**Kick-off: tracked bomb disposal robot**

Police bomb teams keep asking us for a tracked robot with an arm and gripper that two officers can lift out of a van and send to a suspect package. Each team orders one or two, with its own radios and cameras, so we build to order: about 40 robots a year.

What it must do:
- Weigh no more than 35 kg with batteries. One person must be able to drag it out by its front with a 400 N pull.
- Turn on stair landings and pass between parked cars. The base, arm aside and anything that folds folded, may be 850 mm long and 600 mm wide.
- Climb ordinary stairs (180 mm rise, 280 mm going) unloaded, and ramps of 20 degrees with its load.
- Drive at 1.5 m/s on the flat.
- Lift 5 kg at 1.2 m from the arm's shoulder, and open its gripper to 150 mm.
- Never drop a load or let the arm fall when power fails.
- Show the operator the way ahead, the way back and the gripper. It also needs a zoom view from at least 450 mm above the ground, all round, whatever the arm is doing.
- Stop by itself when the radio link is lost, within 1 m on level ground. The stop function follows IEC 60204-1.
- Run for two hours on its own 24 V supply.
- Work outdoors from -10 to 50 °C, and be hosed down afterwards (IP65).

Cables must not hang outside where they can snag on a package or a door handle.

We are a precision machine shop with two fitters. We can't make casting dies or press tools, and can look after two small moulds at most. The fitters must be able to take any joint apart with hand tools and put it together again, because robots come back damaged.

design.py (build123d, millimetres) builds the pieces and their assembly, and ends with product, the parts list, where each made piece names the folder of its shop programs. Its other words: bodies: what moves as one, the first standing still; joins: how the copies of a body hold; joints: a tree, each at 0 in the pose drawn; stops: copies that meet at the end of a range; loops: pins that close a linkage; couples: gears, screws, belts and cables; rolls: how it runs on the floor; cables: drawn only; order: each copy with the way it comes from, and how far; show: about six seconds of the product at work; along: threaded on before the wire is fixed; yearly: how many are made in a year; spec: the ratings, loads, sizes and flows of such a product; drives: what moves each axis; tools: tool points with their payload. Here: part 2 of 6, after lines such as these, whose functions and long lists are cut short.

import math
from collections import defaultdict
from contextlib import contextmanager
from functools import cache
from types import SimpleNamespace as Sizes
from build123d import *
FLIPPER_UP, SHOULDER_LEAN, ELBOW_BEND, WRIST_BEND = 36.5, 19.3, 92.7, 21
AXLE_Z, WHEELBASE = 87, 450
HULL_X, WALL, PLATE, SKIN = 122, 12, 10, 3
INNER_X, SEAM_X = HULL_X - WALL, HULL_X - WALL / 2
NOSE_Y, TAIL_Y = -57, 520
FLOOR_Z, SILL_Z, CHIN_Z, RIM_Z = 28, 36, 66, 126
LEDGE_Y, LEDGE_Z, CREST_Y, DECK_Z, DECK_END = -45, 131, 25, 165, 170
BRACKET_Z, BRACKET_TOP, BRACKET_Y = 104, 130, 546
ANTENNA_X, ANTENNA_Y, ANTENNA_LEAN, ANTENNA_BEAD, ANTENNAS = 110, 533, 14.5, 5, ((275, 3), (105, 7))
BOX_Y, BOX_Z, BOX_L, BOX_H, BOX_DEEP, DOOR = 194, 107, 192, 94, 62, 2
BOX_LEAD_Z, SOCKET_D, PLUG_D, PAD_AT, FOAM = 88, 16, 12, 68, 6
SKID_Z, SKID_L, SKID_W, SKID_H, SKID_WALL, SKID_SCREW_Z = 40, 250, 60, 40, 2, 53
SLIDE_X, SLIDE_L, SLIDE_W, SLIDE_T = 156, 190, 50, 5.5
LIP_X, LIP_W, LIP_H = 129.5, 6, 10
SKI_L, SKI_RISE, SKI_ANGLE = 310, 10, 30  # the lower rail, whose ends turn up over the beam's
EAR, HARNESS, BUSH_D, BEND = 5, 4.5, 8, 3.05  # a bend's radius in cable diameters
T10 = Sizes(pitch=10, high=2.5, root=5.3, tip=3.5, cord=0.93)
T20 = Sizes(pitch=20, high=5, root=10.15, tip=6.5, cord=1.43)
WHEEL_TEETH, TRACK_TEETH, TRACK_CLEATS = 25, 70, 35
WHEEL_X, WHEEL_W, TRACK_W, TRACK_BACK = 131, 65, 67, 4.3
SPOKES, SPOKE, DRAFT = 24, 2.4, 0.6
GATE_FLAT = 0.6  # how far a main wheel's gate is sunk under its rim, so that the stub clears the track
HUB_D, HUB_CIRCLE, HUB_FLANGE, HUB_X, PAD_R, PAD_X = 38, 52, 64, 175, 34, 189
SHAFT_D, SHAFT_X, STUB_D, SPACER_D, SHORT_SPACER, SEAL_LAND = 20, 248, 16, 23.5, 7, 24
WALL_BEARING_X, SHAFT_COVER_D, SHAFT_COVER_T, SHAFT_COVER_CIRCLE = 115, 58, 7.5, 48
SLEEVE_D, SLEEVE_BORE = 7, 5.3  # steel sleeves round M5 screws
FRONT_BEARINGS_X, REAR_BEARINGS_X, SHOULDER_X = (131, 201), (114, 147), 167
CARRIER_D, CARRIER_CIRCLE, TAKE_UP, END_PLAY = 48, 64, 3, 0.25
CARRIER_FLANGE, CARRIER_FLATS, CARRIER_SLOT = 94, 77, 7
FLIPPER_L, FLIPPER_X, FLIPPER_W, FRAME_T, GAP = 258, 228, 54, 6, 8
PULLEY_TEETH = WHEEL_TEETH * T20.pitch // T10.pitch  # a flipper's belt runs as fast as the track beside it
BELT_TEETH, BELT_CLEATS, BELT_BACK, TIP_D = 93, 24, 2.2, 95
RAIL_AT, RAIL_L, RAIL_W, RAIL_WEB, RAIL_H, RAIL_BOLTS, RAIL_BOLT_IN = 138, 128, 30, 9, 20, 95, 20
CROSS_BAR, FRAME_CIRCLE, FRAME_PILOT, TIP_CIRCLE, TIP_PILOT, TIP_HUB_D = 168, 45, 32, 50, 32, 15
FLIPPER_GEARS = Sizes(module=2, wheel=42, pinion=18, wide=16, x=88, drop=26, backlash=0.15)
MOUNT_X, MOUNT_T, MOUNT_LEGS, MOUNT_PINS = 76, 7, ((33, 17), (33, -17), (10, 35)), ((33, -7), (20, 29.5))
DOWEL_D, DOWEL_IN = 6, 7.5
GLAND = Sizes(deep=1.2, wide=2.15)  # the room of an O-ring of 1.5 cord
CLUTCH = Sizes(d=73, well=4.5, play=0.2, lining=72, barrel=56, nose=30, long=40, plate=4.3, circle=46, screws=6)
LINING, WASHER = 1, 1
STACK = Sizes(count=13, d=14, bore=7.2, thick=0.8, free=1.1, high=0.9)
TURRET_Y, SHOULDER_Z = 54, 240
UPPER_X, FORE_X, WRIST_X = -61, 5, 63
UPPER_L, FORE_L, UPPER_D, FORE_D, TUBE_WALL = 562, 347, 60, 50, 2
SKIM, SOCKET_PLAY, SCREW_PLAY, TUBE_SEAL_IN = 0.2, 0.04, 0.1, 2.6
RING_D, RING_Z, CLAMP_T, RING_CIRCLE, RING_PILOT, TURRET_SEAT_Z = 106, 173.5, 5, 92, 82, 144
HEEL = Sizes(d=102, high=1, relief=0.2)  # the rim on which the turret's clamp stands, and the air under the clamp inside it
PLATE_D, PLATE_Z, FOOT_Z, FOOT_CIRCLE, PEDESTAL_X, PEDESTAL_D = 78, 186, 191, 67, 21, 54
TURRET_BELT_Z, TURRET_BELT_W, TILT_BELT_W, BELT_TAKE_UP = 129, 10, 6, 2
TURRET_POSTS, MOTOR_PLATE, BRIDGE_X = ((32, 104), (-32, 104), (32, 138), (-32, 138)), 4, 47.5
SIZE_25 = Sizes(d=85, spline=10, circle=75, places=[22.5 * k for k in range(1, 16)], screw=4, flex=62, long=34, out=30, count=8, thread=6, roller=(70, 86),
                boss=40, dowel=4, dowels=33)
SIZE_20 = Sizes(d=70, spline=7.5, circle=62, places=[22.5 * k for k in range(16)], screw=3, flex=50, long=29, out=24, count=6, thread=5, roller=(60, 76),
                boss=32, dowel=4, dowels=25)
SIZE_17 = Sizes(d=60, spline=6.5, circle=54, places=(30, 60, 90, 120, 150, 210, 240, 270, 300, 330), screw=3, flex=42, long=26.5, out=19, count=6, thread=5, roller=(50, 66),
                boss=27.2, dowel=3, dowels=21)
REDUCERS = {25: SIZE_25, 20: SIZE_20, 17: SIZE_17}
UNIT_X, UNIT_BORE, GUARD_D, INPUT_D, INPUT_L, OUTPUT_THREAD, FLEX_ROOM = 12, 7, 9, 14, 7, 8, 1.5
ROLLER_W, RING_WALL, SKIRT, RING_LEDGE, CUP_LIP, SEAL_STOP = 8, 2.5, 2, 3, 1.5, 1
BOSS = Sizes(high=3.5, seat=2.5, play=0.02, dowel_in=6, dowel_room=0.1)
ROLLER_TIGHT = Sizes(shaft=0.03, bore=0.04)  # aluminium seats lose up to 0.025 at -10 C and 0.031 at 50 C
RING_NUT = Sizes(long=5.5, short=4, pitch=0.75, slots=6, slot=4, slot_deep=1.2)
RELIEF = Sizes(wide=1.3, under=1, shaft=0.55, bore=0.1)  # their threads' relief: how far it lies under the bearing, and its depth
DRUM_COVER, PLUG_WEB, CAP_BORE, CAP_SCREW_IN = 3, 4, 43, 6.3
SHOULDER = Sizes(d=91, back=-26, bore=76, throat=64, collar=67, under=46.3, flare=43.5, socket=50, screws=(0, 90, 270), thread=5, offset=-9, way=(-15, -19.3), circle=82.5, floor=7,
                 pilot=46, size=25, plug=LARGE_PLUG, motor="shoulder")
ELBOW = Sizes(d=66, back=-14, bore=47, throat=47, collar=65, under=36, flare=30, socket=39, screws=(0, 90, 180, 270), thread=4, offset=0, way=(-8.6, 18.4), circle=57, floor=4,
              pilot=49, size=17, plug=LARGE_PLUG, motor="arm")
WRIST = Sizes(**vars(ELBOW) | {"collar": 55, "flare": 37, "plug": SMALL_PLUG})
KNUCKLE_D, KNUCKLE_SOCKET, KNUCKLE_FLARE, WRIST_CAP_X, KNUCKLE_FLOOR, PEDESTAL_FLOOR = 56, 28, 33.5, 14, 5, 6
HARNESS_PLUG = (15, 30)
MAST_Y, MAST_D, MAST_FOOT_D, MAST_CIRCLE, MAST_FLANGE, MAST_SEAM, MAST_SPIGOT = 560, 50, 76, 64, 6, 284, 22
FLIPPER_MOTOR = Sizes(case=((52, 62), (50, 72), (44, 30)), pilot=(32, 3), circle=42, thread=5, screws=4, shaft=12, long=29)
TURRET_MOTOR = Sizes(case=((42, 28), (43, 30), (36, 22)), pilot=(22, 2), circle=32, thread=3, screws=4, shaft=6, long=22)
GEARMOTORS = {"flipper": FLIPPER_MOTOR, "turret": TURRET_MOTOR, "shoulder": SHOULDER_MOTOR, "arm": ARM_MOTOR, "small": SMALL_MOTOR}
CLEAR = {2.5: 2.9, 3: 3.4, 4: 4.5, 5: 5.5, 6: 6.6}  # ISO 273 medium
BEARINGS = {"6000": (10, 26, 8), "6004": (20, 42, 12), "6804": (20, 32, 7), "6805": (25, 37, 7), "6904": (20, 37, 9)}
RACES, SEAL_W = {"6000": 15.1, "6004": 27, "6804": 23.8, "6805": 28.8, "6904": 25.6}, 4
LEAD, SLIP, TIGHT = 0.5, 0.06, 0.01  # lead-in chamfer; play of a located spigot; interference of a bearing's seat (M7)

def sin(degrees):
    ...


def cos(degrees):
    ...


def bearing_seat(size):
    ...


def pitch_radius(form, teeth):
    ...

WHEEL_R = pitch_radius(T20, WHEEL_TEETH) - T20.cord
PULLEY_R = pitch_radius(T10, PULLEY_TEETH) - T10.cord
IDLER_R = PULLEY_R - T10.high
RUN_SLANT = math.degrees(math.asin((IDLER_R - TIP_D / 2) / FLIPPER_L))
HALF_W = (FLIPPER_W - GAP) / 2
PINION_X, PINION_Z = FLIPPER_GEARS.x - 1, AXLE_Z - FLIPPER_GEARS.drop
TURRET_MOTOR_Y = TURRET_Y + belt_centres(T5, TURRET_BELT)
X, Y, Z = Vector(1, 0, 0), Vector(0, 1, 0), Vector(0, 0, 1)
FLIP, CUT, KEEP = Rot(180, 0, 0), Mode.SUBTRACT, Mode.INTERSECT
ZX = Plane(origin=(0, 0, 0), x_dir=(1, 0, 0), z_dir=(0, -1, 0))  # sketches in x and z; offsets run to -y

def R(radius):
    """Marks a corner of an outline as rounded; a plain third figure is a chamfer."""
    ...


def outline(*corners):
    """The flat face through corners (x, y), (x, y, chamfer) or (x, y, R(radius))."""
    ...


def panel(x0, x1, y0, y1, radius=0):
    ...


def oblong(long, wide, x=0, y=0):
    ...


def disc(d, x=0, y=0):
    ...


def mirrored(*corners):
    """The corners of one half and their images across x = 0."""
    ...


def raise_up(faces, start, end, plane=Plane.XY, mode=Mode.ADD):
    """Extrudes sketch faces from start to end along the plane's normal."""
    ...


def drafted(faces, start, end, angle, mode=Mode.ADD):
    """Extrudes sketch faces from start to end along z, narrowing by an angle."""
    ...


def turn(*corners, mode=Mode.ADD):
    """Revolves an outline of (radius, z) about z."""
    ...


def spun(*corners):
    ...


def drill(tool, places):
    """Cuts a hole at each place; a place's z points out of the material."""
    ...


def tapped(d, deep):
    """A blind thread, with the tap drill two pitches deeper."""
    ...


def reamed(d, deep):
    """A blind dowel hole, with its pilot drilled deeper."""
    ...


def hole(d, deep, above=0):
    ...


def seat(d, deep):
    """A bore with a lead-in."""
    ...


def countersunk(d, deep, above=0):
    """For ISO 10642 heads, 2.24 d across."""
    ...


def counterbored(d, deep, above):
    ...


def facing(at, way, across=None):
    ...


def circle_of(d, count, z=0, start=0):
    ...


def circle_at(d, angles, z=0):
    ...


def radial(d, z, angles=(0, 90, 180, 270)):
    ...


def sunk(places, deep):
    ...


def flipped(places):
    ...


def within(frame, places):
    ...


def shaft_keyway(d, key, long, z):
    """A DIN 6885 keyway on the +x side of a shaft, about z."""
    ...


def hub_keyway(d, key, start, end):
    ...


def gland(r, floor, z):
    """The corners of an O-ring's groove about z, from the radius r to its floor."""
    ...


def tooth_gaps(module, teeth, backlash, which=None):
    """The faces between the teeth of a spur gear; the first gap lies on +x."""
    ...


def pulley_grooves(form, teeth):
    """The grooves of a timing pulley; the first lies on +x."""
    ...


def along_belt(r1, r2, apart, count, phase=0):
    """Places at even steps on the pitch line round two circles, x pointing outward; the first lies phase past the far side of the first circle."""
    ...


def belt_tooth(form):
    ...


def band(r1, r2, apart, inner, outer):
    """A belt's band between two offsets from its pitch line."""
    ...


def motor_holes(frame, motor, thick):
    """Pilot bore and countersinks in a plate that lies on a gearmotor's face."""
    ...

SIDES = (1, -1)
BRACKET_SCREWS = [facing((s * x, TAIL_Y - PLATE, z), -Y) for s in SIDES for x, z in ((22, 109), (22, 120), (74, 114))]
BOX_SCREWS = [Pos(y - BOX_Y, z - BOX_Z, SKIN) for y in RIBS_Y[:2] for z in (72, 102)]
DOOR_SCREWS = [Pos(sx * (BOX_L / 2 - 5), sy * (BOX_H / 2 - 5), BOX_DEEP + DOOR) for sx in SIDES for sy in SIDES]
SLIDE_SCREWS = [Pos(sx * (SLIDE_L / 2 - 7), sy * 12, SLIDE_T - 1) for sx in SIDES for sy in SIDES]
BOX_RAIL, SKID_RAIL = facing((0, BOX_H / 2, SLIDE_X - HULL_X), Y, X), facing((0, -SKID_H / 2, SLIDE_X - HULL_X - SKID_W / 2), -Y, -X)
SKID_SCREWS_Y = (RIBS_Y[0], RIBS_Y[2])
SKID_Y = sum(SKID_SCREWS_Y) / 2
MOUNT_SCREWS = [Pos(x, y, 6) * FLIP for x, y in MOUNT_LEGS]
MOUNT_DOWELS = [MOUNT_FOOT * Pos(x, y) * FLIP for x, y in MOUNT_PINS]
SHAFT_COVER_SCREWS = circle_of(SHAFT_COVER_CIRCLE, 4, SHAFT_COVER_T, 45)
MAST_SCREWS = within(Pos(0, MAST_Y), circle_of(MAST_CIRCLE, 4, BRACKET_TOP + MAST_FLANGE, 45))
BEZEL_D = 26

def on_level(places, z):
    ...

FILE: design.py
@cache
def make_tail_bracket():
    """Carries the mast and both antennas, and leads their cables into the hull"""
    r = MAST_FOOT_D / 2
    with BuildPart() as bracket:
        raise_up(outline(*mirrored((HULL_X, TAIL_Y), (HULL_X, BRACKET_Y, R(10)), (r, BRACKET_Y, R(8)), (r, MAST_Y + r, R(r - 0.5)))), BRACKET_Z, BRACKET_TOP)
        raise_up([panel(*sorted((s * 31, s * 66)), TAIL_Y + 3, BRACKET_Y - 3, 6) for s in SIDES], BRACKET_Z, BRACKET_TOP - 12, mode=CUT)
        bays = [panel(*sorted((s * 44, s * 89)), TAIL_Y + 11.5, BRACKET_Y - 3, 5.5) for s in SIDES]
        bays += [Pos(0, MAST_Y) * Rot(0, 0, angle) * panel(19, 33, -11, 11, 5.5) for angle in (0, 90, 180)]
        raise_up(bays, BRACKET_Z, BRACKET_TOP - 4, mode=CUT)
        raise_up([panel(*sorted((s * 92, s * (HULL_X - 4))), BRACKET_Z + 3, BRACKET_TOP - 8, 3.5) for s in SIDES], -ANTENNA_Y - 8, -TAIL_Y, ZX, CUT)
        raise_up(panel(-14, 14, BRACKET_Z + 3, BRACKET_TOP - 8, 5.5), -MAST_Y, -TAIL_Y, ZX, CUT)
        drill(seat(30, BRACKET_TOP - BRACKET_Z - 3), [Pos(0, MAST_Y, BRACKET_TOP)])
        drill(hole(12, 9), [Pos(s * ANTENNA_X, ANTENNA_Y, BRACKET_TOP) for s in SIDES])
        drill(tapped(5, 11.5), sunk(MAST_SCREWS, MAST_FLANGE))
        drill(tapped(4, 7.5), sunk(BRACKET_SCREWS, PLATE))
    return bracket.part


@cache
def make_camera_bezel():
    """Bonded into the hull, which seals it; holds a window and a 19 mm camera."""
    r = BEZEL_D / 2 - SLIP / 2
    with BuildPart() as bezel:
        turn((9.55, -24), (r, -24, LEAD), (r, 0), (14.5, 0), (14.5, 1.5, LEAD), (11.05, 1.5), (11.05, -1.5), (9.55, -1.5))
        drill(hole(3, 5), radial(2 * r, -19, (0,)))
    return bezel.part


def box_inside(play=0):
    x, low, high, nook = BOX_L / 2 - SKIN - play, -BOX_H / 2 + SKIN + play, BOX_H / 2 - SKIN - play, 14
    return outline(*mirrored((x - nook, low, R(8)), (x, low + nook, R(8)), (x, high - nook, R(8)), (x - nook, high, R(8))))


@cache
def make_battery_box():
    """Lies inside the track's loop and carries the upper slide rail. Its corners guide the sealed pack onto its socket."""
    with BuildPart() as box:
        raise_up(panel(-BOX_L / 2, BOX_L / 2, -BOX_H / 2, BOX_H / 2, 2), 0, BOX_DEEP)
        raise_up(box_inside(), SKIN, BOX_DEEP, mode=CUT)
        raise_up([panel(*sorted((s * 16, s * 58)), 8 - BOX_H / 2, RIM_Z - 4 - BOX_Z, 8) for s in SIDES], 0, SKIN, mode=CUT)  # the hull's wall closes these
        drill(countersunk(4, SKIN), BOX_SCREWS)
        drill(hole(SOCKET_D + 5, SKIN), [Pos(0, BOX_LEAD_Z - BOX_Z, SKIN)])
        drill(tapped(3, 7), sunk(DOOR_SCREWS, DOOR))
        drill(tapped(3, 6.5), within(BOX_RAIL, on_level(SLIDE_SCREWS, 0)))
    return box.part


@cache
def make_battery_door():
    with BuildPart() as door:
        with BuildSketch():
            RectangleRounded(BOX_L, BOX_H, 2)
            with Locations(on_level(DOOR_SCREWS, 0)):
                Circle(CLEAR[3] / 2, mode=CUT)
        extrude(amount=DOOR)
    return door.part


@cache
def make_battery_pad():
    """Foam near each end of the door, squeezed by a third on the pack"""
    with BuildPart() as pad:
        with BuildSketch():
            RectangleRounded(14, 60, 4)
        extrude(amount=FOAM)
    return pad.part


def rail(half, *profile):
    """The track's teeth slide on it, and its lip keeps them from walking toward the hull, at +y."""
    lip = SLIDE_X - LIP_X
    with BuildPart() as part:
        raise_up(outline(*mirrored(*profile)), -lip - LIP_W, SLIDE_W / 2, ZX)
        raise_up(outline(*mirrored((half - 20, lip), (half - 8, lip + 3), (half - 8, lip + LIP_W))), SLIDE_T, LIP_H)
        drill(countersunk(3, SLIDE_T, 1), SLIDE_SCREWS)
    return part.part


@cache
def make_slide_rail():
    return rail(SLIDE_L / 2, (SLIDE_L / 2, 0), (SLIDE_L / 2, SLIDE_T, R(3)))


@cache
def make_skid_rail():
    """Its ends turn up like a ski's, so that a kerb can't lift the track's teeth against the beam"""
    beam, tip, nose = SKID_L / 2 + 0.4, SKI_L / 2, 2 - SKI_RISE
    heel = tip - (SLIDE_T - nose) * cos(SKI_ANGLE) / sin(SKI_ANGLE)
    return rail(SKID_L / 2, (beam, 0), (beam, -SKI_RISE), (tip, -SKI_RISE), (tip, nose), (heel, SLIDE_T, R(20)))


@cache
def make_skid_beam():
    """Box section under the battery, which carries the lower slide rail; x runs along it."""
    spots = [(y - SKID_Y, SKID_SCREW_Z - SKID_Z) for y in SKID_SCREWS_Y]
    with BuildPart() as beam:
        with BuildSketch(Plane.YZ):
            Rectangle(SKID_H, SKID_W)
            Rectangle(SKID_H - 2 * SKID_WALL, SKID_W - 2 * SKID_WALL, mode=CUT)
        extrude(amount=SKID_L / 2, both=True)
        drill(hole(CLEAR[4], SKID_WALL), [Pos(x, y, SKID_WALL - SKID_W / 2) for x, y in spots])
        drill(hole(8, SKID_WALL), [Pos(x, y, SKID_W / 2) for x, y in spots])
        drill(hole(CLEAR[3], SKID_WALL), within(SKID_RAIL, on_level(SLIDE_SCREWS, 0)))
    return beam.part


# ================================================================ tracks
def spokes(inner, outer, thick=SPOKE):
    return [Rot(0, 0, 360 * (k + 0.5) / SPOKES) * panel(inner, outer, -thick / 2, thick / 2) for k in range(SPOKES)]


WHEEL_RIM, WHEEL_WEB, WHEEL_EDGE = WHEEL_R - 8.5, 49, WHEEL_W - 2.5


@cache
def make_main_wheel():
    """Moulded: a toothed rim, with fine spokes outside its web and ribs inside. The grooves end short of the outer edge, and so keep the track from walking outward."""
    rim, web, foot, top, bore = WHEEL_RIM, WHEEL_WEB, HUB_X - WHEEL_X, PAD_X - WHEEL_X, HUB_D / 2 + 0.1
    lean = math.tan(math.radians(DRAFT))
    pitches = [Rot(0, 0, 360 * k / WHEEL_TEETH) for k in range(WHEEL_TEETH)]
    hollows = lambda inner, outer, half, tip: [at * Rot(0, 0, 180 / WHEEL_TEETH) * outline((rim + inner, -half), (rim + outer, -tip), (rim + outer, tip), (rim + inner, half)) for at in pitches]
    with BuildPart() as wheel:
        turn((rim + lean * web, 0), (WHEEL_R - lean * WHEEL_EDGE, 0), (WHEEL_R, WHEEL_EDGE), (WHEEL_R, WHEEL_W, 1), (rim + lean * 13, WHEEL_W, 1), (rim, web + 3), (PAD_R + 2, web + 3),
             (PAD_R, top), (bore + lean * (top - foot), top), (bore, foot), (bore + 2.6, foot), (bore + 2.8, top - 3), (PAD_R - 2.2, top - 3), (PAD_R - 0.2, web), (rim, web))
        drafted(spokes(PAD_R + 1, rim + 1, SPOKE + 0.2), web + 1, WHEEL_W - 2, DRAFT)
        drafted([at * panel(43, rim + 1, -1.2, 1.2) for at in pitches], web + 1, 3, DRAFT)
        turn((PAD_R + 0.5, top - 2), (PAD_R + 16, WHEEL_W), (PAD_R + 0.5, WHEEL_W), mode=CUT)
        drafted(pulley_grooves(T20, WHEEL_TEETH), WHEEL_EDGE, 0, -DRAFT, CUT)
        drafted(hollows(-1, 5.9, 3.3, 1.6), web, 0, -DRAFT, CUT)
        drafted(hollows(1.8, 5.6, 2.3, 1.5), WHEEL_EDGE - 0.5, web - 1, -DRAFT, CUT)
        drafted([at * disc(12) for at in circle_of(HUB_CIRCLE, 6)], top - 2, foot, DRAFT)
        screw_hole = spun((0, 5), (4.6, 5), (4.5, 0), (SLEEVE_D / 2 + 0.1, 0), (SLEEVE_D / 2 + 0.02, foot + 5 - top), (0, foot + 5 - top))
        drill(screw_hole, circle_of(HUB_CIRCLE, 6, top - 5))
        flat, out = WHEEL_R - GATE_FLAT, WHEEL_R + 1
        raise_up(outline((flat - lean * WHEEL_EDGE, 0), (out, 0), (out, WHEEL_W), (flat, WHEEL_W), (flat, WHEEL_EDGE)), -0.6 * T20.pitch, 0.6 * T20.pitch, ZX, CUT)
    return wheel.part


def track_loop():
    r = pitch_radius(T20, WHEEL_TEETH)
    return r, r, WHEELBASE


@cache
def make_main_track():
    """An endless T20 timing belt with cleats on its back, and its teeth milled off along one edge; the rear wheel is at the origin."""
    back, top = TRACK_BACK - T20.cord, AXLE_Z - track_loop()[0]
    cleat = outline((back - 0.5, -3), (top, -1.6), (top, 1.6), (back - 0.5, 3))
    with BuildPart() as track:
        raise_up(band(*track_loop(), -T20.cord, back), 0, TRACK_W)
        raise_up([at * belt_tooth(T20) for at in along_belt(*track_loop(), TRACK_TEETH)], 0, WHEEL_EDGE + 0.5)
        raise_up([at * cleat for at in along_belt(*track_loop(), TRACK_CLEATS, 12)], 0, TRACK_W)
    return track.part


@cache
def axle_carrier_blank():
    bore, floor, end = (BEARINGS["6004"][1] - TIGHT) / 2, REAR_BEARINGS_X[1] + BEARINGS["6004"][2] - HULL_X, SHOULDER_X - 2 - HULL_X
    r = CARRIER_FLANGE / 2
    return spun((bore, 0.4 - WALL, LEAD), (CARRIER_D / 2 - SLIP, 0.4 - WALL, LEAD), (CARRIER_D / 2 - SLIP, 0), (r, 0, LEAD), (r, 6, LEAD), (25, 6, R(1)), (25, end, 1),
                (14, end, LEAD), (14, floor), (bore, floor))


@cache
def make_axle_carrier():
    """Holds both bearings and the seal of a rear axle; z = 0 is the hull's outside. Four screws through the gearmotor clamp the wall between the two.
    They are slackened while the jack screw tensions the track; tight, their 24 kN hold 4.8 kN and 150 N m by friction"""
    with BuildPart() as carrier:
        add(axle_carrier_blank())
        raise_up([panel(-CARRIER_FLANGE, CARRIER_FLANGE, *sorted((s * CARRIER_FLATS / 2, s * CARRIER_FLANGE))) for s in SIDES], 0, 6, mode=CUT)
        drill(hole(5, 6), circle_of(CARRIER_CIRCLE, 4, 6, 45))
    return carrier.part


REAR_KEYS_X, AXLE_FROM, REAR_HUB_END = (96, SHOULDER_X + 10), 84, PAD_X - 2


@cache
def make_rear_axle():
    """z is the distance from the robot's middle"""
    collar, end = (REAR_BEARINGS_X[0] + BEARINGS["6004"][2], REAR_BEARINGS_X[1]), REAR_HUB_END - 0.4
    stub, seat_r = STUB_D / 2 - 0.015, SHAFT_D / 2 + 0.005
    with BuildPart() as axle:
        turn((0, AXLE_FROM), (stub, AXLE_FROM, LEAD), (stub, INNER_X + 1), (seat_r, INNER_X + 1, LEAD), (seat_r, collar[0]), (13, collar[0], LEAD), (13, collar[1], LEAD),
             (seat_r, collar[1]), (seat_r, SHOULDER_X, LEAD), (stub, SHOULDER_X), (stub, end, LEAD), (0, end))
        for z in REAR_KEYS_X:
            shaft_keyway(STUB_D, 5, 16, z)
        drill(tapped(6, 13), [Pos(0, 0, end)])
    return axle.part


@cache
def make_rear_hub():
    flange, end, r = HUB_X - SHOULDER_X, REAR_HUB_END - SHOULDER_X, HUB_D / 2
    with BuildPart() as hub:
        turn((STUB_D / 2, 0, LEAD), (HUB_FLANGE / 2, 0, LEAD), (HUB_FLANGE / 2, flange, LEAD), (r, flange), (r, end, LEAD), (STUB_D / 2, end, 0.3))
        hub_keyway(STUB_D, 5, 0, end)
        drill(hole(5, flange), circle_of(HUB_CIRCLE, 6, flange))
    return hub.part


@cache
def make_end_cap():
    with BuildPart() as cap:
        turn((0, 0), (SPACER_D / 2, 0), (SPACER_D / 2, 1), (15, 1, 0.3), (15, 6, 1), (0, 6))
        drill(countersunk(6, 6), [Pos(0, 0, 6)])
    return cap.part


@cache
def make_front_hub():
    """Turns on the flipper shaft and carries the front wheel and the flipper's pulley; z = 0 is its inner end"""
    outside, wide = bearing_seat("6804")
    end, flange, r = FRONT_BEARINGS_X[1] + wide - FRONT_BEARINGS_X[0], HUB_X - FRONT_BEARINGS_X[0], HUB_D / 2
    with BuildPart() as hub:
        turn((outside / 2, 0, LEAD), (r, 0, LEAD), (r, flange - 8, R(1)), (HUB_FLANGE / 2, flange - 8, LEAD), (HUB_FLANGE / 2, flange, LEAD), (r, flange), (r, end, LEAD),
             (outside / 2, end, LEAD), (outside / 2, end - wide), (14.5, end - wide), (14.5, wide), (outside / 2, wide))
        drill(hole(5, 8), circle_of(HUB_CIRCLE, 6, flange))
    return hub.part


def spacer(d, long, edge=0):
    with BuildPart() as tube:
        turn((SHAFT_D / 2 + 0.05, 0, 0.3), (d / 2, 0, edge), (d / 2, long, edge), (SHAFT_D / 2 + 0.05, long, 0.3))
    return tube.part


@cache
def make_short_spacer():
    """The shaft cover's seal runs on it."""
    return spacer(SEAL_LAND, SHORT_SPACER, 0.4)


@cache
def make_long_spacer():
    return spacer(SPACER_D, FRONT_BEARINGS_X[1] - FRONT_BEARINGS_X[0] - BEARINGS["6804"][2])


@cache
def make_shaft_cover():
    """Keeps the flipper shaft's bearing in the wall, and holds a seal on its muddy side; z = 0 is the hull's outside"""
    outside, wide = BEARINGS["6904"][1:]
    floor, bore = WALL_BEARING_X + wide - HULL_X, SEAL_LAND / 2 + SEAL_W
    with BuildPart() as cover:
        turn((outside / 2 + SLIP / 2, 0, LEAD), (SHAFT_COVER_D / 2, 0), (SHAFT_COVER_D / 2, SHAFT_COVER_T, LEAD), (bore, SHAFT_COVER_T, LEAD), (bore, SHAFT_COVER_T - SEAL_W),
             (bore - 2, SHAFT_COVER_T - SEAL_W), (bore - 2, floor), (outside / 2 + SLIP / 2, floor))
        drill(countersunk(3, SHAFT_COVER_T), SHAFT_COVER_SCREWS)
    return cover.part


# ================================================================ flippers
FRAME_HUB_X = FRONT_BEARINGS_X[1] + BEARINGS["6804"][2]
FRAME_IN = FLIPPER_X - FRAME_T / 2
IDLER_BEARING_X = SHAFT_X - BEARINGS["6804"][2]
FRAME_HUB_END, FRAME_KEY_L, FRAME_BARREL = IDLER_BEARING_X - SHORT_SPACER, 25, 37
CLUTCH_END = FLIPPER_GEARS.wide - CLUTCH.well + LINING + CLUTCH.plate
FRAME_KEY_X, GEAR_KEY_X = (FRAME_HUB_X + FRAME_HUB_END) / 2, FLIPPER_GEARS.x + CLUTCH_END - CLUTCH.long / 2
GROUND_D = SHAFT_D - 0.04  # bearings and spacers slide on, and the end caps keep them with a little play
RAIL_FRAMES = [Rot(0, 0, -RUN_SLANT) * Pos(RAIL_AT, IDLER_R - 0.5), Rot(0, 0, RUN_SLANT) * Pos(RAIL_AT, 0.5 - IDLER_R) * Rot(0, 0, 180)]
RAIL_HOLES = [Pos(s * RAIL_BOLTS / 2, -RAIL_BOLT_IN) for s in SIDES]
TIP_SCREWS = within(Pos(FLIPPER_L, 0), circle_of(TIP_CIRCLE, 4, FRAME_T / 2, 45))


@cache
def make_flipper_shaft():
    """Joins both flippers through the hull and the front wheels"""
    end = SHAFT_X + END_PLAY
    with BuildPart() as shaft:
        turn((0, -end), (GROUND_D / 2, -end, LEAD), (GROUND_D / 2, end, LEAD), (0, end))
        for side in SIDES:
            shaft_keyway(SHAFT_D, 6, FRAME_KEY_L + 6, side * FRAME_KEY_X)
        shaft_keyway(SHAFT_D, 6, CLUTCH.long, GEAR_KEY_X)
        drill(tapped(6, 13), [Pos(0, 0, end), Pos(0, 0, -end) * FLIP])
    return shaft.part


PINION_W = FLIPPER_GEARS.wide + 2
CLUTCH_FACE = CLUTCH.well - LINING - CLUTCH.plate
CLUTCH_SEALS_Z, CLUTCH_SLEEVE = (CLUTCH_FACE + CLUTCH.plate / 2, CLUTCH_END - CLUTCH.plate / 2), LINING + CLUTCH.plate + STACK.count * STACK.high
CLUTCH_SCREWS = flipped(circle_of(CLUTCH.circle, CLUTCH.screws, CLUTCH_FACE, 30))
CLUTCH_SET_SCREW = radial(CLUTCH.nose, CLUTCH_END - CLUTCH.long + 4, (180,))


@cache
def make_flipper_gear():
    """A ring that turns on the clutch's hub. A lining is bonded in each of its wells, where an O-ring shuts the teeth's grease out"""
    g, bore, r, well = FLIPPER_GEARS, CLUTCH.barrel / 2, CLUTCH.d / 2, CLUTCH.well
    tip = g.module * (g.wheel / 2 + 1)
    with BuildPart() as gear:
        turn((bore, well, LEAD), (r, well), (r, 0, LEAD), (tip, 0), (tip, g.wide), (r, g.wide, LEAD), (r, g.wide - well), (bore, g.wide - well, LEAD))
        raise_up(tooth_gaps(g.module, g.wheel, g.backlash), 0, g.wide, mode=CUT)
    return gear.part


def clutch_rim(z):
    """The corners of a pressure plate's rim about z, with its O-ring's groove."""
    r = (CLUTCH.d - CLUTCH.play) / 2
    return [(r, z - CLUTCH.plate / 2, 0.3), *gland(r, CLUTCH.d / 2 - GLAND.deep, z), (r, z + CLUTCH.plate / 2, 0.3)]


@cache
def make_clutch_hub():
    """Keyed to the flipper shaft; z = 0 is the gear's inner face. The clutch slips in a hard landing, before keys, bearings or gearhead take more than the drive's peak"""
    start, face, barrel, bore = CLUTCH_END - CLUTCH.long, CLUTCH_END - CLUTCH.plate, (CLUTCH.barrel - SLIP) / 2, SHAFT_D / 2
    with BuildPart() as hub:
        turn((bore, start, LEAD), (CLUTCH.nose / 2, start, LEAD), (CLUTCH.nose / 2, CLUTCH.well), (barrel, CLUTCH.well, LEAD), (barrel, face), *clutch_rim(CLUTCH_SEALS_Z[1]),
             (bore, CLUTCH_END, LEAD))
        hub_keyway(SHAFT_D, 6, start, CLUTCH_END)
        drill(hole(5, CLUTCH_END - CLUTCH.well), sunk(CLUTCH_SCREWS, CLUTCH.plate + LINING))
        drill(hole(5, 6), CLUTCH_SET_SCREW)
    return hub.part


@cache
def make_clutch_plate():
    """The spring stacks press it on the gear's lining. It slides on the sleeves that guide them and stop their screws"""
    bore = (CLUTCH.nose + CLUTCH.play) / 2
    with BuildPart() as plate:
        turn((bore, CLUTCH_FACE), *clutch_rim(CLUTCH_SEALS_Z[0]), (bore, CLUTCH_FACE + CLUTCH.plate, LEAD))
        drill(hole(SLEEVE_D + CLUTCH.play, CLUTCH.plate), CLUTCH_SCREWS)
    return plate.part


@cache
def make_flipper_pinion():
    """Keyed on the gearmotor's shaft. Its journal runs in a bearing in the wall, which takes over half of the tooth load and keeps it on"""
    g, r, journal = FLIPPER_GEARS, FLIPPER_MOTOR.shaft / 2 + 0.01, SHAFT_D / 2 - 0.01
    tip, start, shoulder = g.module * (g.pinion / 2 + 1), MOUNT_X + MOUNT_T - PINION_X, INNER_X - END_PLAY - PINION_X
    end = shoulder + BEARINGS["6804"][2]
    with BuildPart() as pinion:
        turn((r, start, LEAD), (SPACER_D / 2, start, LEAD), (SPACER_D / 2, 0), (tip, 0), (tip, PINION_W), (SPACER_D / 2, PINION_W), (SPACER_D / 2, shoulder), (journal, shoulder),
             (journal, end, LEAD), (r, end, LEAD))
        raise_up(tooth_gaps(g.module, g.pinion, g.backlash), 0, PINION_W, mode=CUT)
        hub_keyway(FLIPPER_MOTOR.shaft, 4, start, end)
    return pinion.part


@cache
def make_flipper_motor_mount():
    """Stands on the left wall over the pinion, on two dowels that take the torque; z = 0 is the gearmotor's face"""
    with BuildPart() as mount:
        raise_up(outline((-24, -24, R(8)), (40, -24, R(6)), (40, 24, R(6)), (15, 42, R(6)), (3, 42, R(6)), (-24, 20, R(8))), 0, INNER_X - MOUNT_X)
        raise_up(outline((-40, -30), (26, -30, R(8)), (26, 14, R(8)), (12, 27, R(8)), (2, 27, R(4)), (2, 50), (-40, 50)), MOUNT_T, INNER_X - MOUNT_X, mode=CUT)
        motor_holes(Pos(), FLIPPER_MOTOR, MOUNT_T)
        drill(hole(DOWEL_D + 0.02, INNER_X - MOUNT_X), flipped(MOUNT_DOWELS))
        drill(counterbored(4, INNER_X - MOUNT_X, 6), MOUNT_SCREWS)
    return mount.part


PULLEY_FROM, PULLEY_FACE = FLIPPER_X - FLIPPER_W / 2, 213


@cache
def make_flipper_pulley():
    """The toothed inner half of a flipper's large wheel; z = 0 is its face on the front wheel."""
    start, end, face, rim = PULLEY_FROM - PAD_X, PULLEY_FROM + HALF_W - PAD_X, PULLEY_FACE - PAD_X, PULLEY_R - 7
    with BuildPart() as pulley:
        turn((HUB_D / 2 + 0.15, 0, 0.8), (PAD_R - 1, 0), (PAD_R - 1, start), (PULLEY_R, start, 0.8), (PULLEY_R, end, 0.8), (rim, end), (rim, start + 3), (PAD_R - 1, start + 3),
             (PAD_R - 1, face), (HUB_D / 2 + 0.15, face))
        raise_up(spokes(PAD_R - 2, rim + 1, 1.8), start + 1, face)
        raise_up(pulley_grooves(T10, PULLEY_TEETH), start, end, mode=CUT)
        drill(hole(SLEEVE_D + 0.3, face), circle_of(HUB_CIRCLE, 6, face))
    return pulley.part


IDLER_CIRCLE, IDLER_PAD = 48, 9


@cache
def make_flipper_idler():
    """The smooth outer half of a flipper's large wheel, with fine spokes; z = 0 is its inner face."""
    rim = IDLER_R - 7
    with BuildPart() as idler:
        turn((rim, 0), (IDLER_R, 0, 0.8), (IDLER_R, HALF_W, 1.2), (rim, HALF_W, 1), (rim, IDLER_PAD + 3), (30, IDLER_PAD + 3), (28, HALF_W - 4), (HUB_D / 2 + 0.15, HALF_W - 4),
             (HUB_D / 2 + 0.15, IDLER_PAD, 0.8), (rim, IDLER_PAD))
        raise_up(spokes(27, rim + 1), IDLER_PAD + 1, HALF_W - 1.5)
        turn((26, HALF_W - 4), (40, HALF_W), (26, HALF_W), mode=CUT)
        drill(counterbored(3, 8, 6), circle_of(IDLER_CIRCLE, 4, IDLER_PAD + 6))
    return idler.part


@cache
def make_idler_hub():
    """z = 0 is the inner face of its bearing."""
    flange, bore = FLIPPER_X + GAP / 2 + IDLER_PAD - IDLER_BEARING_X, bearing_seat("6804")[0] / 2
    with BuildPart() as hub:
        turn((14, flange - 6), (28, flange - 6, LEAD), (28, flange, LEAD), (HUB_D / 2, flange), (HUB_D / 2, 10, LEAD), (bore, 10, LEAD), (bore, 0), (14, 0))
        drill(hole(3, 6), circle_of(IDLER_CIRCLE, 4, flange))
    return hub.part


@cache
def make_frame_hub():
    """Keyed to the flipper shaft; z = 0 bears on the wheel's bearing"""
    face, end, r, bore = FRAME_IN - FRAME_HUB_X, FRAME_HUB_END - FRAME_HUB_X, FRAME_PILOT / 2 - SLIP / 2, SHAFT_D / 2
    with BuildPart() as hub:
        turn((bore, 0, LEAD), (SPACER_D / 2, 0), (SPACER_D / 2, 1), (FRAME_BARREL / 2, 1, LEAD), (FRAME_BARREL / 2, face - 6), (28, face - 6, LEAD), (28, face, LEAD), (r, face),
             (r, end, LEAD), (bore, end, LEAD))
        hub_keyway(SHAFT_D, 6, 0, end)
        drill(hole(5, 6), circle_of(FRAME_CIRCLE, 6, face, 30))
    return hub.part

@cache
def make_flipper_frame():
    """An A-frame in the middle of the belt; the tip's housing slides in slots to tension it."""
    edge = lambda t, inward: tuple((RAIL_FRAMES[0] * Pos(t, -inward)).position)[:2]
    both = lambda *half: [*half, *((x, -y, r) for x, y, r in reversed(half))]
    bar = lambda x: edge(0, RAIL_W - 1)[1] - (x - edge(0, RAIL_W - 1)[0]) * sin(RUN_SLANT) / cos(RUN_SLANT)
    with BuildPart() as frame:
        with BuildSketch(Plane.XY.offset(-FRAME_T / 2)):
            add(outline(*both((-32, 24, R(22)), (*edge(-RAIL_L / 2, 6), R(12)), (*edge(RAIL_L / 2, 6), R(12)), (FLIPPER_L + 28, 24, R(14)))))
            near, far, last = CROSS_BAR - 8, CROSS_BAR + 8, FLIPPER_L - 30
            add(outline(*both((38, 14, R(8)), (84, bar(84), R(8)), (near, bar(near), R(4)))), mode=CUT)
            add(outline(*both((far, bar(far), R(4)), (last, bar(last) - 4, R(6)))), mode=CUT)
            add([oblong(TIP_PILOT + 4, TIP_PILOT + 0.4, FLIPPER_L)] + [oblong(CLEAR[4] + 4, CLEAR[4], p.position.X, p.position.Y) for p in TIP_SCREWS], mode=CUT)
        extrude(amount=FRAME_T)
        drill(hole(FRAME_PILOT, FRAME_T), [Pos(0, 0, FRAME_T / 2)])
        drill(countersunk(5, FRAME_T), circle_of(FRAME_CIRCLE, 6, FRAME_T / 2, 30))
        drill(hole(CLEAR[5], FRAME_T), [rail * at * Pos(0, 0, FRAME_T / 2) for rail in RAIL_FRAMES for at in RAIL_HOLES])
    return frame.part


@cache
def make_flipper_rail():
    """The belt slides on its flange, at y = 0."""
    with BuildPart() as rail:
        raise_up(panel(-RAIL_L / 2, RAIL_L / 2, -RAIL_W, 0, 6), 0, RAIL_H)
        raise_up(panel(-RAIL_L, RAIL_L, -RAIL_W - 1, -9), RAIL_WEB, RAIL_H, mode=CUT)
        drill(hole(CLEAR[5], RAIL_WEB), within(Pos(0, 0, RAIL_WEB), RAIL_HOLES))
    return rail.part


@cache
def make_tip_housing():
    outside, wide = bearing_seat("6000")
    r, end = TIP_PILOT / 2, FRAME_T / 2 + wide
    with BuildPart() as housing:
        turn((outside / 2, -end, LEAD), (r, -end, LEAD), (r, -9), (29.5, -9, LEAD), (29.5, -FRAME_T / 2, LEAD), (r, -FRAME_T / 2), (r, end, LEAD), (outside / 2, end, LEAD),
             (outside / 2, end - wide), (10.5, end - wide), (10.5, wide - end), (outside / 2, wide - end))
        drill(hole(4, 6), circle_of(TIP_CIRCLE, 4, -FRAME_T / 2, 45))
    return housing.part


TIP_AXLE, TIP_WEB, TIP_FACE, TIP_GROOVE = 21, 16, FLIPPER_W / 2 - 4, 14.3
TIP_RIB = Sizes(start=20, wide=4, high=2.5)


@cache
def make_tip_axle():
    with BuildPart() as axle:
        turn((0, -TIP_AXLE), (5, -TIP_AXLE, LEAD), (5, -FRAME_T / 2), (7, -FRAME_T / 2), (7, FRAME_T / 2), (5, FRAME_T / 2), (5, TIP_AXLE, LEAD), (0, TIP_AXLE))
        drill(tapped(5, 9.5), [Pos(0, 0, TIP_AXLE), Pos(0, 0, -TIP_AXLE) * FLIP])
    return axle.part


def tip_wheel_blank():
    r, end, top = TIP_D / 2, FLIPPER_W / 2, TIP_FACE + TIP_RIB.high
    return spun((r - 6, GAP / 2, LEAD), (r, GAP / 2, 0.8), (r, end, 1), (r - 7, end), (r - 8.5, top), (TIP_RIB.start + 2 * TIP_RIB.high, top), (TIP_RIB.start, TIP_FACE),
                (TIP_HUB_D / 2, TIP_FACE, LEAD), (TIP_HUB_D / 2, TIP_WEB), (r - 6, TIP_WEB, R(2)))


@cache
def make_tip_wheel():
    """One half of a tip wheel, with four ribs in its dished face; z = 0 is the flipper's middle. A key reaches the housing's screws through its holes."""
    with BuildPart() as wheel:
        add(tip_wheel_blank())
        with BuildSketch(Plane.XY.offset(TIP_FACE)) as bays:
            Circle(TIP_D / 2 - 9)
            for angle in (45, 135):
                Rectangle(TIP_D, TIP_RIB.wide, angle, mode=CUT)
            fillet(bays.vertices().filter_by(lambda v: math.hypot(v.X, v.Y) > TIP_RIB.start), 3.2)
        extrude(amount=TIP_RIB.high, mode=CUT)
        drill(hole(6, TIP_FACE - TIP_WEB), circle_of(TIP_CIRCLE, 4, TIP_FACE))
    return wheel.part


@cache
def make_tip_hub():
    """Pressed into the wheel, which a DIN 471 circlip keeps on it; the centre screw draws it against the bearing."""
    foot, r = FRAME_T / 2 + BEARINGS["6000"][2], TIP_HUB_D / 2 + 0.04
    with BuildPart() as hub:
        turn((5.025, foot, 0.3), (r, foot, LEAD), (r, TIP_WEB - 1.1), (TIP_GROOVE / 2, TIP_WEB - 1.1), (TIP_GROOVE / 2, TIP_WEB), (r, TIP_WEB), (r, TIP_FACE), (14, TIP_FACE),
             (14, TIP_FACE + 2, LEAD), (CLEAR[5] / 2, TIP_FACE + 2), (CLEAR[5] / 2, TIP_AXLE + 0.6), (5.025, TIP_AXLE + 0.6))
    return hub.part


def belt_loop():
    return pitch_radius(T10, PULLEY_TEETH), TIP_D / 2 + T10.high + T10.cord, FLIPPER_L


@cache
def make_flipper_belt():
    """An endless T10 timing belt with a guide rib between the wheels' halves, and low cleats on its back."""
    back, half = BELT_BACK - T10.cord, FLIPPER_W / 2
    cleat = outline((back - 0.5, -2), (back + 2.4, -1.2), (back + 2.4, 1.2), (back - 0.5, 2))
    phase = -math.radians(FLIPPER_UP) * belt_loop()[0]
    with BuildPart() as belt:
        raise_up(band(*belt_loop(), -T10.cord, back), -half, half)
        raise_up([at * belt_tooth(T10) for at in along_belt(*belt_loop(), BELT_TEETH, phase)], -half, half)
        raise_up([at * cleat for at in along_belt(*belt_loop(), BELT_CLEATS, 8)], -half, half)
        raise_up(band(*belt_loop(), -T10.cord - T10.high - 3.5, 0), -2.2, 2.2)
    return belt.part


# ================================================================ turret and arm
def along_x(x):
    """A frame on a joint's axis: z along the joint, x along the link."""
    return facing((x, 0, 0), X, Z)


def unit_screws(unit, z=0):
    return circle_at(unit.circle, unit.places, z)


def output_screws(unit, z=0):
    return circle_of(unit.out, unit.count, z, 180 / unit.count)


def output_dowels(unit, z=0):
    return circle_of(unit.dowels, 2, z)


def spline_x(drum):
    """Where a drum's reducer begins, from the axis of its tube."""
    return drum.offset + UNIT_X


def roller_z(unit):
    """Where a drum's crossed-roller bearing begins, from its reducer's face."""
    return unit.spline + RING_LEDGE + LEAD + CUP_LIP


def ring_end(unit):
    return roller_z(unit) + ROLLER_W + RING_NUT.long


def nut_threads(unit):
    """The threads of the ring nuts on a bearing's inner and outer ring."""
    return unit.roller[0], unit.roller[1] + 2


def joint_seal(unit):
    """Land and outside of the lip seal that covers a bearing."""
    return unit.roller[0] + 5, unit.roller[1] - 3


def shaft_seat(unit, shoulder, long, way=1):
    """The corners of an inner ring's seat from its shoulder on, and of the relief and the thread of a nut so long."""
    r, thread, face = (unit.roller[0] + ROLLER_TIGHT.shaft) / 2, nut_threads(unit)[0] / 2, shoulder + way * ROLLER_W
    a, b = face - way * RELIEF.under, face + way * (RELIEF.wide - RELIEF.under)
    return [(r, shoulder), (r, a), (thread - RELIEF.shaft, a), (thread - RELIEF.shaft, b), (thread, b), (thread, face + way * (long - LEAD)), (thread - LEAD, face + way * long)]


def boss_seat(unit, face):
    """The corners of the seat that centres a flexspline's boss, from its face out to the room round the flexspline."""
    r = (unit.boss + BOSS.play) / 2
    return [(r, face), (r, face - BOSS.seat, 0.3), (unit.flex / 2 + FLEX_ROOM, face - BOSS.seat)]


def spanner_slots(d, top):
    raise_up([at * panel(-5, 5, -RING_NUT.slot / 2, RING_NUT.slot / 2) for at in circle_of(d, RING_NUT.slots)], top - RING_NUT.slot_deep, top, mode=CUT)


def shaft_nut(unit, long):
    """Clamps a bearing's inner ring at z = 0, and is set with thread lock, which seals it"""
    bore, land = nut_threads(unit)[0], joint_seal(unit)[0]
    with BuildPart() as nut:
        turn((bore / 2, 0), (land / 2, 0, LEAD), (land / 2, long, 0.3), (bore / 2, long))
        spanner_slots(land, long)
    return nut.part


@cache
def make_turret_nut():
    return shaft_nut(SIZE_20, RING_NUT.short)


@cache
def make_shoulder_nut():
    return shaft_nut(SIZE_25, RING_NUT.long)


@cache
def make_drum_nut():
    return shaft_nut(SIZE_17, RING_NUT.long)


def gland_nut(unit):
    """Clamps a bearing's outer ring at z = 0 and holds the joint's lip seal; it is set with thread lock, which seals it"""
    r, seal, bore, long = nut_threads(unit)[1] / 2, joint_seal(unit)[1] / 2, unit.roller[1] / 2 - 3, RING_NUT.long
    with BuildPart() as nut:
        turn((bore, 0), (r, 0, LEAD), (r, long, 0.3), (seal, long, LEAD), (seal, SEAL_STOP), (bore, SEAL_STOP))
        spanner_slots(2 * seal, long)
    return nut.part


@cache
def make_shoulder_gland():
    return gland_nut(SIZE_25)


@cache
def make_drum_gland():
    return gland_nut(SIZE_17)


def output_face(drum, drum_x, link_x):
    return drum_x + spline_x(drum) + REDUCERS[drum.size].long + drum.floor - link_x


def output_seat(drum, mouth, face, floor, end):
    """In a knuckle, along x: the recess for a drum's output cup from mouth to face, its screw and dowel holes through the floor, and the room behind up to the cap."""
    unit = REDUCERS[drum.size]
    drill(seat(drum.pilot + SLIP, face - mouth), [along_x(mouth) * FLIP])
    drill(seat(CAP_BORE, end - face - floor), [along_x(end)])
    drill(hole(GUARD_D, floor), [along_x(face + floor)])
    drill(hole(CLEAR[unit.thread], floor), within(along_x(face + floor), output_screws(unit)))
    drill(hole(unit.dowel + BOSS.dowel_room, floor), within(along_x(face + floor), output_dowels(unit)))


def cap_screws(d, end):
    return within(along_x(end - CAP_SCREW_IN), radial(d, 0, (90, 270)))


TURRET_FACE_Z, TURRET_ROLLER_Z = TURRET_SEAT_Z + SIZE_20.long, RING_Z - CLAMP_T - ROLLER_W
TURRET_SLEEVE_Z, TURRET_SCREW_Z = TURRET_ROLLER_Z - RING_NUT.short, TURRET_FACE_Z + 9


@cache
def make_turret_ring():
    """The arm's base: it carries the turret's reducer and the crossed-roller bearing that takes the arm's tilting moment. z = 0 is the deck."""
    roof, ledge, low, top = (z - DECK_Z for z in (TURRET_SEAT_Z + SIZE_20.spline, TURRET_SLEEVE_Z - LEAD, TURRET_ROLLER_Z, RING_Z - CLAMP_T))
    r, spline, room, race = RING_PILOT / 2 - SLIP / 2, SIZE_20.d / 2 + 0.02, SIZE_20.flex / 2 + FLEX_ROOM, (SIZE_20.roller[1] - ROLLER_TIGHT.bore) / 2
    rim, floor = top + HEEL.high, top - HEEL.relief
    with BuildPart() as ring:
        turn((spline, roof - SKIRT, LEAD), (r, roof - SKIRT, LEAD), (r, 0), (RING_D / 2, 0), (RING_D / 2, rim), (HEEL.d / 2, rim, 0.3), (HEEL.d / 2, floor), (race, floor, LEAD), (race, low),
             (race - 2, low), (race - 2, ledge), (room, ledge), (room, roof), (spline, roof))
        drill(hole(CLEAR[5], top), circle_of(RING_CIRCLE, 8, top, 22.5))
        drill(hole(3, ledge - roof), unit_screws(SIZE_20, ledge))
    return ring.part


@cache
def make_turret_clamp():
    """Holds the turret's lip seal; z = 0 is its underside. It stands on the bearing's outer ring and on the base's rim only,
    so two fifths of the screws' force clamp that ring, whatever its width."""
    bore, seal, spigot = SIZE_20.roller[1] / 2 - 3, joint_seal(SIZE_20)[1] / 2, (HEEL.d - SLIP) / 2
    with BuildPart() as clamp:
        turn((bore, 0), (spigot, 0), (spigot, HEEL.high), (RING_D / 2, HEEL.high), (RING_D / 2, CLAMP_T, 1), (seal, CLAMP_T, 0.3), (seal, SEAL_STOP), (bore, SEAL_STOP))
        drill(countersunk(5, CLAMP_T), circle_of(RING_CIRCLE, 8, CLAMP_T, 22.5))
    return clamp.part


SLIP_RING_SCREWS = circle_of(34, 2)


@cache
def make_turret_motor_plate():
    """Hangs under the deck with the turret's gearmotor, and slides in its slots to tension the belt; the turret's axis is its origin"""
    wide, front, rear = TURRET_POSTS[0][0] + 7, TURRET_POSTS[0][1] - 9 - TURRET_Y, TURRET_POSTS[2][1] + 9 - TURRET_Y
    with BuildPart() as plate:
        raise_up(panel(-wide, wide, front, rear, 6), 0, MOTOR_PLATE)
        motor_holes(Pos(0, TURRET_MOTOR_Y - TURRET_Y), TURRET_MOTOR, MOTOR_PLATE)
        raise_up([Pos(x, y - TURRET_Y) * Rot(0, 0, 90) * oblong(CLEAR[4] + 2 * BELT_TAKE_UP, CLEAR[4]) for x, y in TURRET_POSTS], 0, MOTOR_PLATE, mode=CUT)
    return plate.part


@cache
def make_slip_ring_bridge():
    """Hangs the slip ring on the turret's axis, once the belt is on"""
    with BuildPart() as bridge:
        with BuildSketch():
            add(outline(*mirrored((8, -16, R(16)), (BRIDGE_X + 6, -5, R(4)), (BRIDGE_X + 6, 5, R(4)), (8, 16, R(16)))))
            Circle(11.1, mode=CUT)
            with Locations([(s * BRIDGE_X, 0) for s in SIDES]):
                Circle(CLEAR[4] / 2, mode=CUT)
        extrude(amount=MOTOR_PLATE)
        drill(hole(3, MOTOR_PLATE), within(Pos(0, 0, MOTOR_PLATE), SLIP_RING_SCREWS))
    return bridge.part


FOOT_PILOT, FOOT_SPIGOT, PLUG_ROOM, PLUG_BORE, TURRET_DOWEL = 36, 2, 24, HARNESS_PLUG[0] + 1, 10
FOOT_ANGLES = [quarter + s * 18 for quarter in range(0, 360, 90) for s in SIDES]


@cache
def make_turret_plate():
    """Its sleeve stands in the turret's bearing, round the flexspline, which is bolted to it at z = 0; the pedestal stands on it."""
    foot, race, low, top, heads = (z - TURRET_FACE_Z for z in (TURRET_SLEEVE_Z, TURRET_ROLLER_Z, RING_Z + 1, PLATE_Z, TURRET_SCREW_Z))
    land, room, pilot = joint_seal(SIZE_20)[0] / 2, SIZE_20.flex / 2 + FLEX_ROOM, FOOT_PILOT / 2 - SLIP / 2
    with BuildPart() as plate:
        turn((room, foot, LEAD), *reversed(shaft_seat(SIZE_20, race + ROLLER_W, RING_NUT.short, -1)), (land, race + ROLLER_W, LEAD), (land, low), (PLATE_D / 2, low, LEAD),
             (PLATE_D / 2, top, LEAD), (pilot, top), (pilot, top + FOOT_SPIGOT, LEAD), (GUARD_D / 2, top + FOOT_SPIGOT), (GUARD_D / 2, 0), *boss_seat(SIZE_20, 0))
        drill(counterbored(5, heads, top + FOOT_SPIGOT - heads), output_screws(SIZE_20, heads))
        drill(reamed(SIZE_20.dowel + BOSS.dowel_room, TURRET_DOWEL - BOSS.dowel_in + 0.5), flipped(output_dowels(SIZE_20)))
        drill(tapped(4, 8.3), circle_at(FOOT_CIRCLE, FOOT_ANGLES, top))
    return plate.part


SHOULDER_FACE_X = output_face(SHOULDER, UPPER_X, 0)


@cache
def make_pedestal():
    """Its origin is on the shoulder's axis. The arm's plug lies in its foot."""
    foot, top, r = PLATE_Z - SHOULDER_Z, FOOT_Z - SHOULDER_Z, PEDESTAL_D / 2
    with BuildPart() as pedestal:
        raise_up(outline((-r, top), (r, top), (r, r, R(r)), (-r, r, R(r))), -PEDESTAL_X, PEDESTAL_X, Plane.YZ)
        turn((0, foot), (PLATE_D / 2, foot), (PLATE_D / 2, top), (0, top))
        output_seat(SHOULDER, -PEDESTAL_X, SHOULDER_FACE_X, PEDESTAL_FLOOR, PEDESTAL_X)
        drill(seat(FOOT_PILOT, PLUG_ROOM), [Pos(0, 0, foot) * FLIP])
        drill(hole(PLUG_BORE, -foot - 15), [Pos(0, 0, foot) * FLIP])
        drill(hole(CLEAR[4], top - foot), circle_at(FOOT_CIRCLE, FOOT_ANGLES, top))
        drill(hole(3, r - CAP_BORE / 2 + 1), cap_screws(PEDESTAL_D, PEDESTAL_X))
    return pedestal.part


def knuckle_cap(d, high, edge):
    """Closes a knuckle's bore, with a groove for the O-ring and one for the set screws."""
    r, wall = CAP_BORE / 2 - SLIP / 2, 2
    with BuildPart() as cap:
        turn((r - 3, -9), (r, -9, LEAD), (r, -CAP_SCREW_IN - 1.6), (r - 1, -CAP_SCREW_IN - 1.6), (r - 1, -CAP_SCREW_IN + 1.6), (r, -CAP_SCREW_IN + 1.6), (r, -3.6),
             (CAP_BORE / 2 - 1.2, -3.6), (CAP_BORE / 2 - 1.2, -1.45), (r, -1.45), (r, 0), (d / 2, 0), (d / 2, high, R(edge)), (0, high), (0, high - wall), (r - 3, high - wall, R(min(edge, 5))))
    return cap.part


@cache
def make_pedestal_cap():
    return knuckle_cap(PEDESTAL_D, 3, 2)


@cache
def make_elbow_cap():
    return knuckle_cap(KNUCKLE_D, 11, 10)


@cache
def make_wrist_cap():
    return knuckle_cap(KNUCKLE_D, 14, 13)


def tube_screws(drum, d, bottom):
    return radial(d, bottom + drum.plug.screws, drum.screws)


def socket_bore(plug):
    return plug.tube - 2 * SKIM + SOCKET_PLAY


def plug_radius(plug):
    return plug.tube / 2 - TUBE_WALL + SKIM - SOCKET_PLAY / 2


def tube_seal(plug, bottom):
    """Diameter and level of the O-ring's groove in a collar."""
    return plug.tube - 2 * SKIM + 2 * GLAND.deep, bottom + plug.long - TUBE_SEAL_IN


def blended_tee(d, back, front, collar, under, flare, top):
    """A barrel along x that flares into a round collar along z; a barrel much thicker than the collar has a neck."""
    r, out, blend = d / 2, d, 8
    if r > collar / 2 + blend:
        y = collar / 2 + 0.5 + blend
        z = math.sqrt((r + blend) ** 2 - y**2)
        raise_up(outline((0, 0), *mirrored((y, z), (y, top))), back, front, Plane.YZ)
        raise_up([panel(s * y - blend, s * y + blend, z - blend, top + 2 * blend, blend) for s in SIDES], back, front, Plane.YZ, CUT)
        raise_up(disc(d), back, front, Plane.YZ)
    else:
        raise_up(outline((-r, -r, R(r)), (r, -r, R(r)), (r, top), (-r, top)), back, front, Plane.YZ)
    raise_up(panel(-out, out, -r, r), under, top)
    turn((0, -d), (out, -d), (out, flare - (out - collar / 2) * cos(40) / sin(40)), (collar / 2, flare, R(blend)), (collar / 2, top, 0.8), (0, top), mode=KEEP)


def tube_socket(drum, bottom):
    """The tube slides in through an O-ring. The screws close its play, and pinch it between collar and plug; with them out, the link comes apart."""
    plug, bore, (groove, z) = drum.plug, socket_bore(drum.plug), tube_seal(drum.plug, bottom)
    drill(seat(bore, plug.long), [Pos(0, 0, bottom + plug.long)])
    turn(*gland(bore / 2 - 1, groove / 2, z), mode=CUT)
    drill(countersunk(drum.thread, (drum.collar - bore) / 2 + 1), tube_screws(drum, drum.collar, bottom))


COVER_ANGLES = (70, 135, 225, 290)


def cover_screws(drum):
    return flipped(within(along_x(drum.back - DRUM_COVER), circle_at(drum.circle, COVER_ANGLES)))


def drum_housing(drum):
    """A joint's drum: the reducer sits in its +x face, the motor in its collar, and the bevel gears between them. The motor's nose centres the pinion in the drum itself."""
    unit, face, nose = REDUCERS[drum.size], spline_x(drum), GEARMOTORS[drum.motor].pilot[0] + SLIP
    front = face + unit.spline - SKIRT - 0.2
    with BuildPart() as housing:
        blended_tee(drum.d, drum.back, front, drum.collar, drum.under, drum.flare, drum.socket + drum.plug.long)
        drill(seat(unit.d + 0.04, front - face), [along_x(front)])
        drill(seat(drum.bore, face - 13 - drum.back), [along_x(drum.back) * FLIP])
        drill(hole(drum.throat, face - drum.back), [along_x(face)])
        drill(tapped(unit.screw, 8.5), within(along_x(face), unit_screws(unit)))
        drill(tapped(2.5, 5.8), sunk(cover_screws(drum), DRUM_COVER))
        tube_socket(drum, drum.socket)
        drill(seat(nose, drum.socket - 10), [Pos(drum.offset, 0, drum.socket)])
        drill(hole(BUSH_D, drum.socket - 5), [Pos(*drum.way, drum.socket)])
    return housing.part


@cache
def make_shoulder_drum():
    """As large as the reducer that holds the load at full reach"""
    return drum_housing(SHOULDER)


@cache
def make_elbow_drum():
    return drum_housing(ELBOW)


@cache
def make_wrist_drum():
    return drum_housing(WRIST)


def drum_ring(drum):
    """Carries a joint's crossed-roller bearing. It is centred on the circular spline and screwed through it to the drum; z = 0 is the reducer's face."""
    unit = REDUCERS[drum.size]
    low, ledge, end, skirt = roller_z(unit), unit.spline + RING_LEDGE, ring_end(unit), unit.spline - SKIRT
    spline, room, race, out = unit.d / 2 + 0.02, unit.flex / 2 + FLEX_ROOM, (unit.roller[1] - ROLLER_TIGHT.bore) / 2, unit.roller[1] / 2 + RING_WALL
    step, thread, relief = max(unit.circle / 2 + 1.15 * unit.screw, race - 2), nut_threads(unit)[1] / 2, low + ROLLER_W - RELIEF.under
    with BuildPart() as ring:
        turn((spline, skirt, LEAD), (out, skirt, out - drum.d / 2 + LEAD), (out, end, LEAD), (thread, end), (thread, relief + RELIEF.wide), (thread + RELIEF.bore, relief + RELIEF.wide),
             (thread + RELIEF.bore, relief), (race, relief, 0.3), (race, low), (step, low), (step, ledge), (room, ledge), (room, unit.spline), (spline, unit.spline))
        drill(countersunk(unit.screw, RING_LEDGE), unit_screws(unit, ledge))
        if drum is SHOULDER:  # the countersink's body passes the bearing's shoulder
            head = 1.12 * unit.screw
            drill(spun((0, 0), (head, 0), (5, 5 - head), (5, low - ledge), (0, low - ledge)), unit_screws(unit, ledge))
    return ring.part


@cache
def make_shoulder_ring():
    return drum_ring(SHOULDER)


@cache
def make_drum_ring():
    return drum_ring(ELBOW)
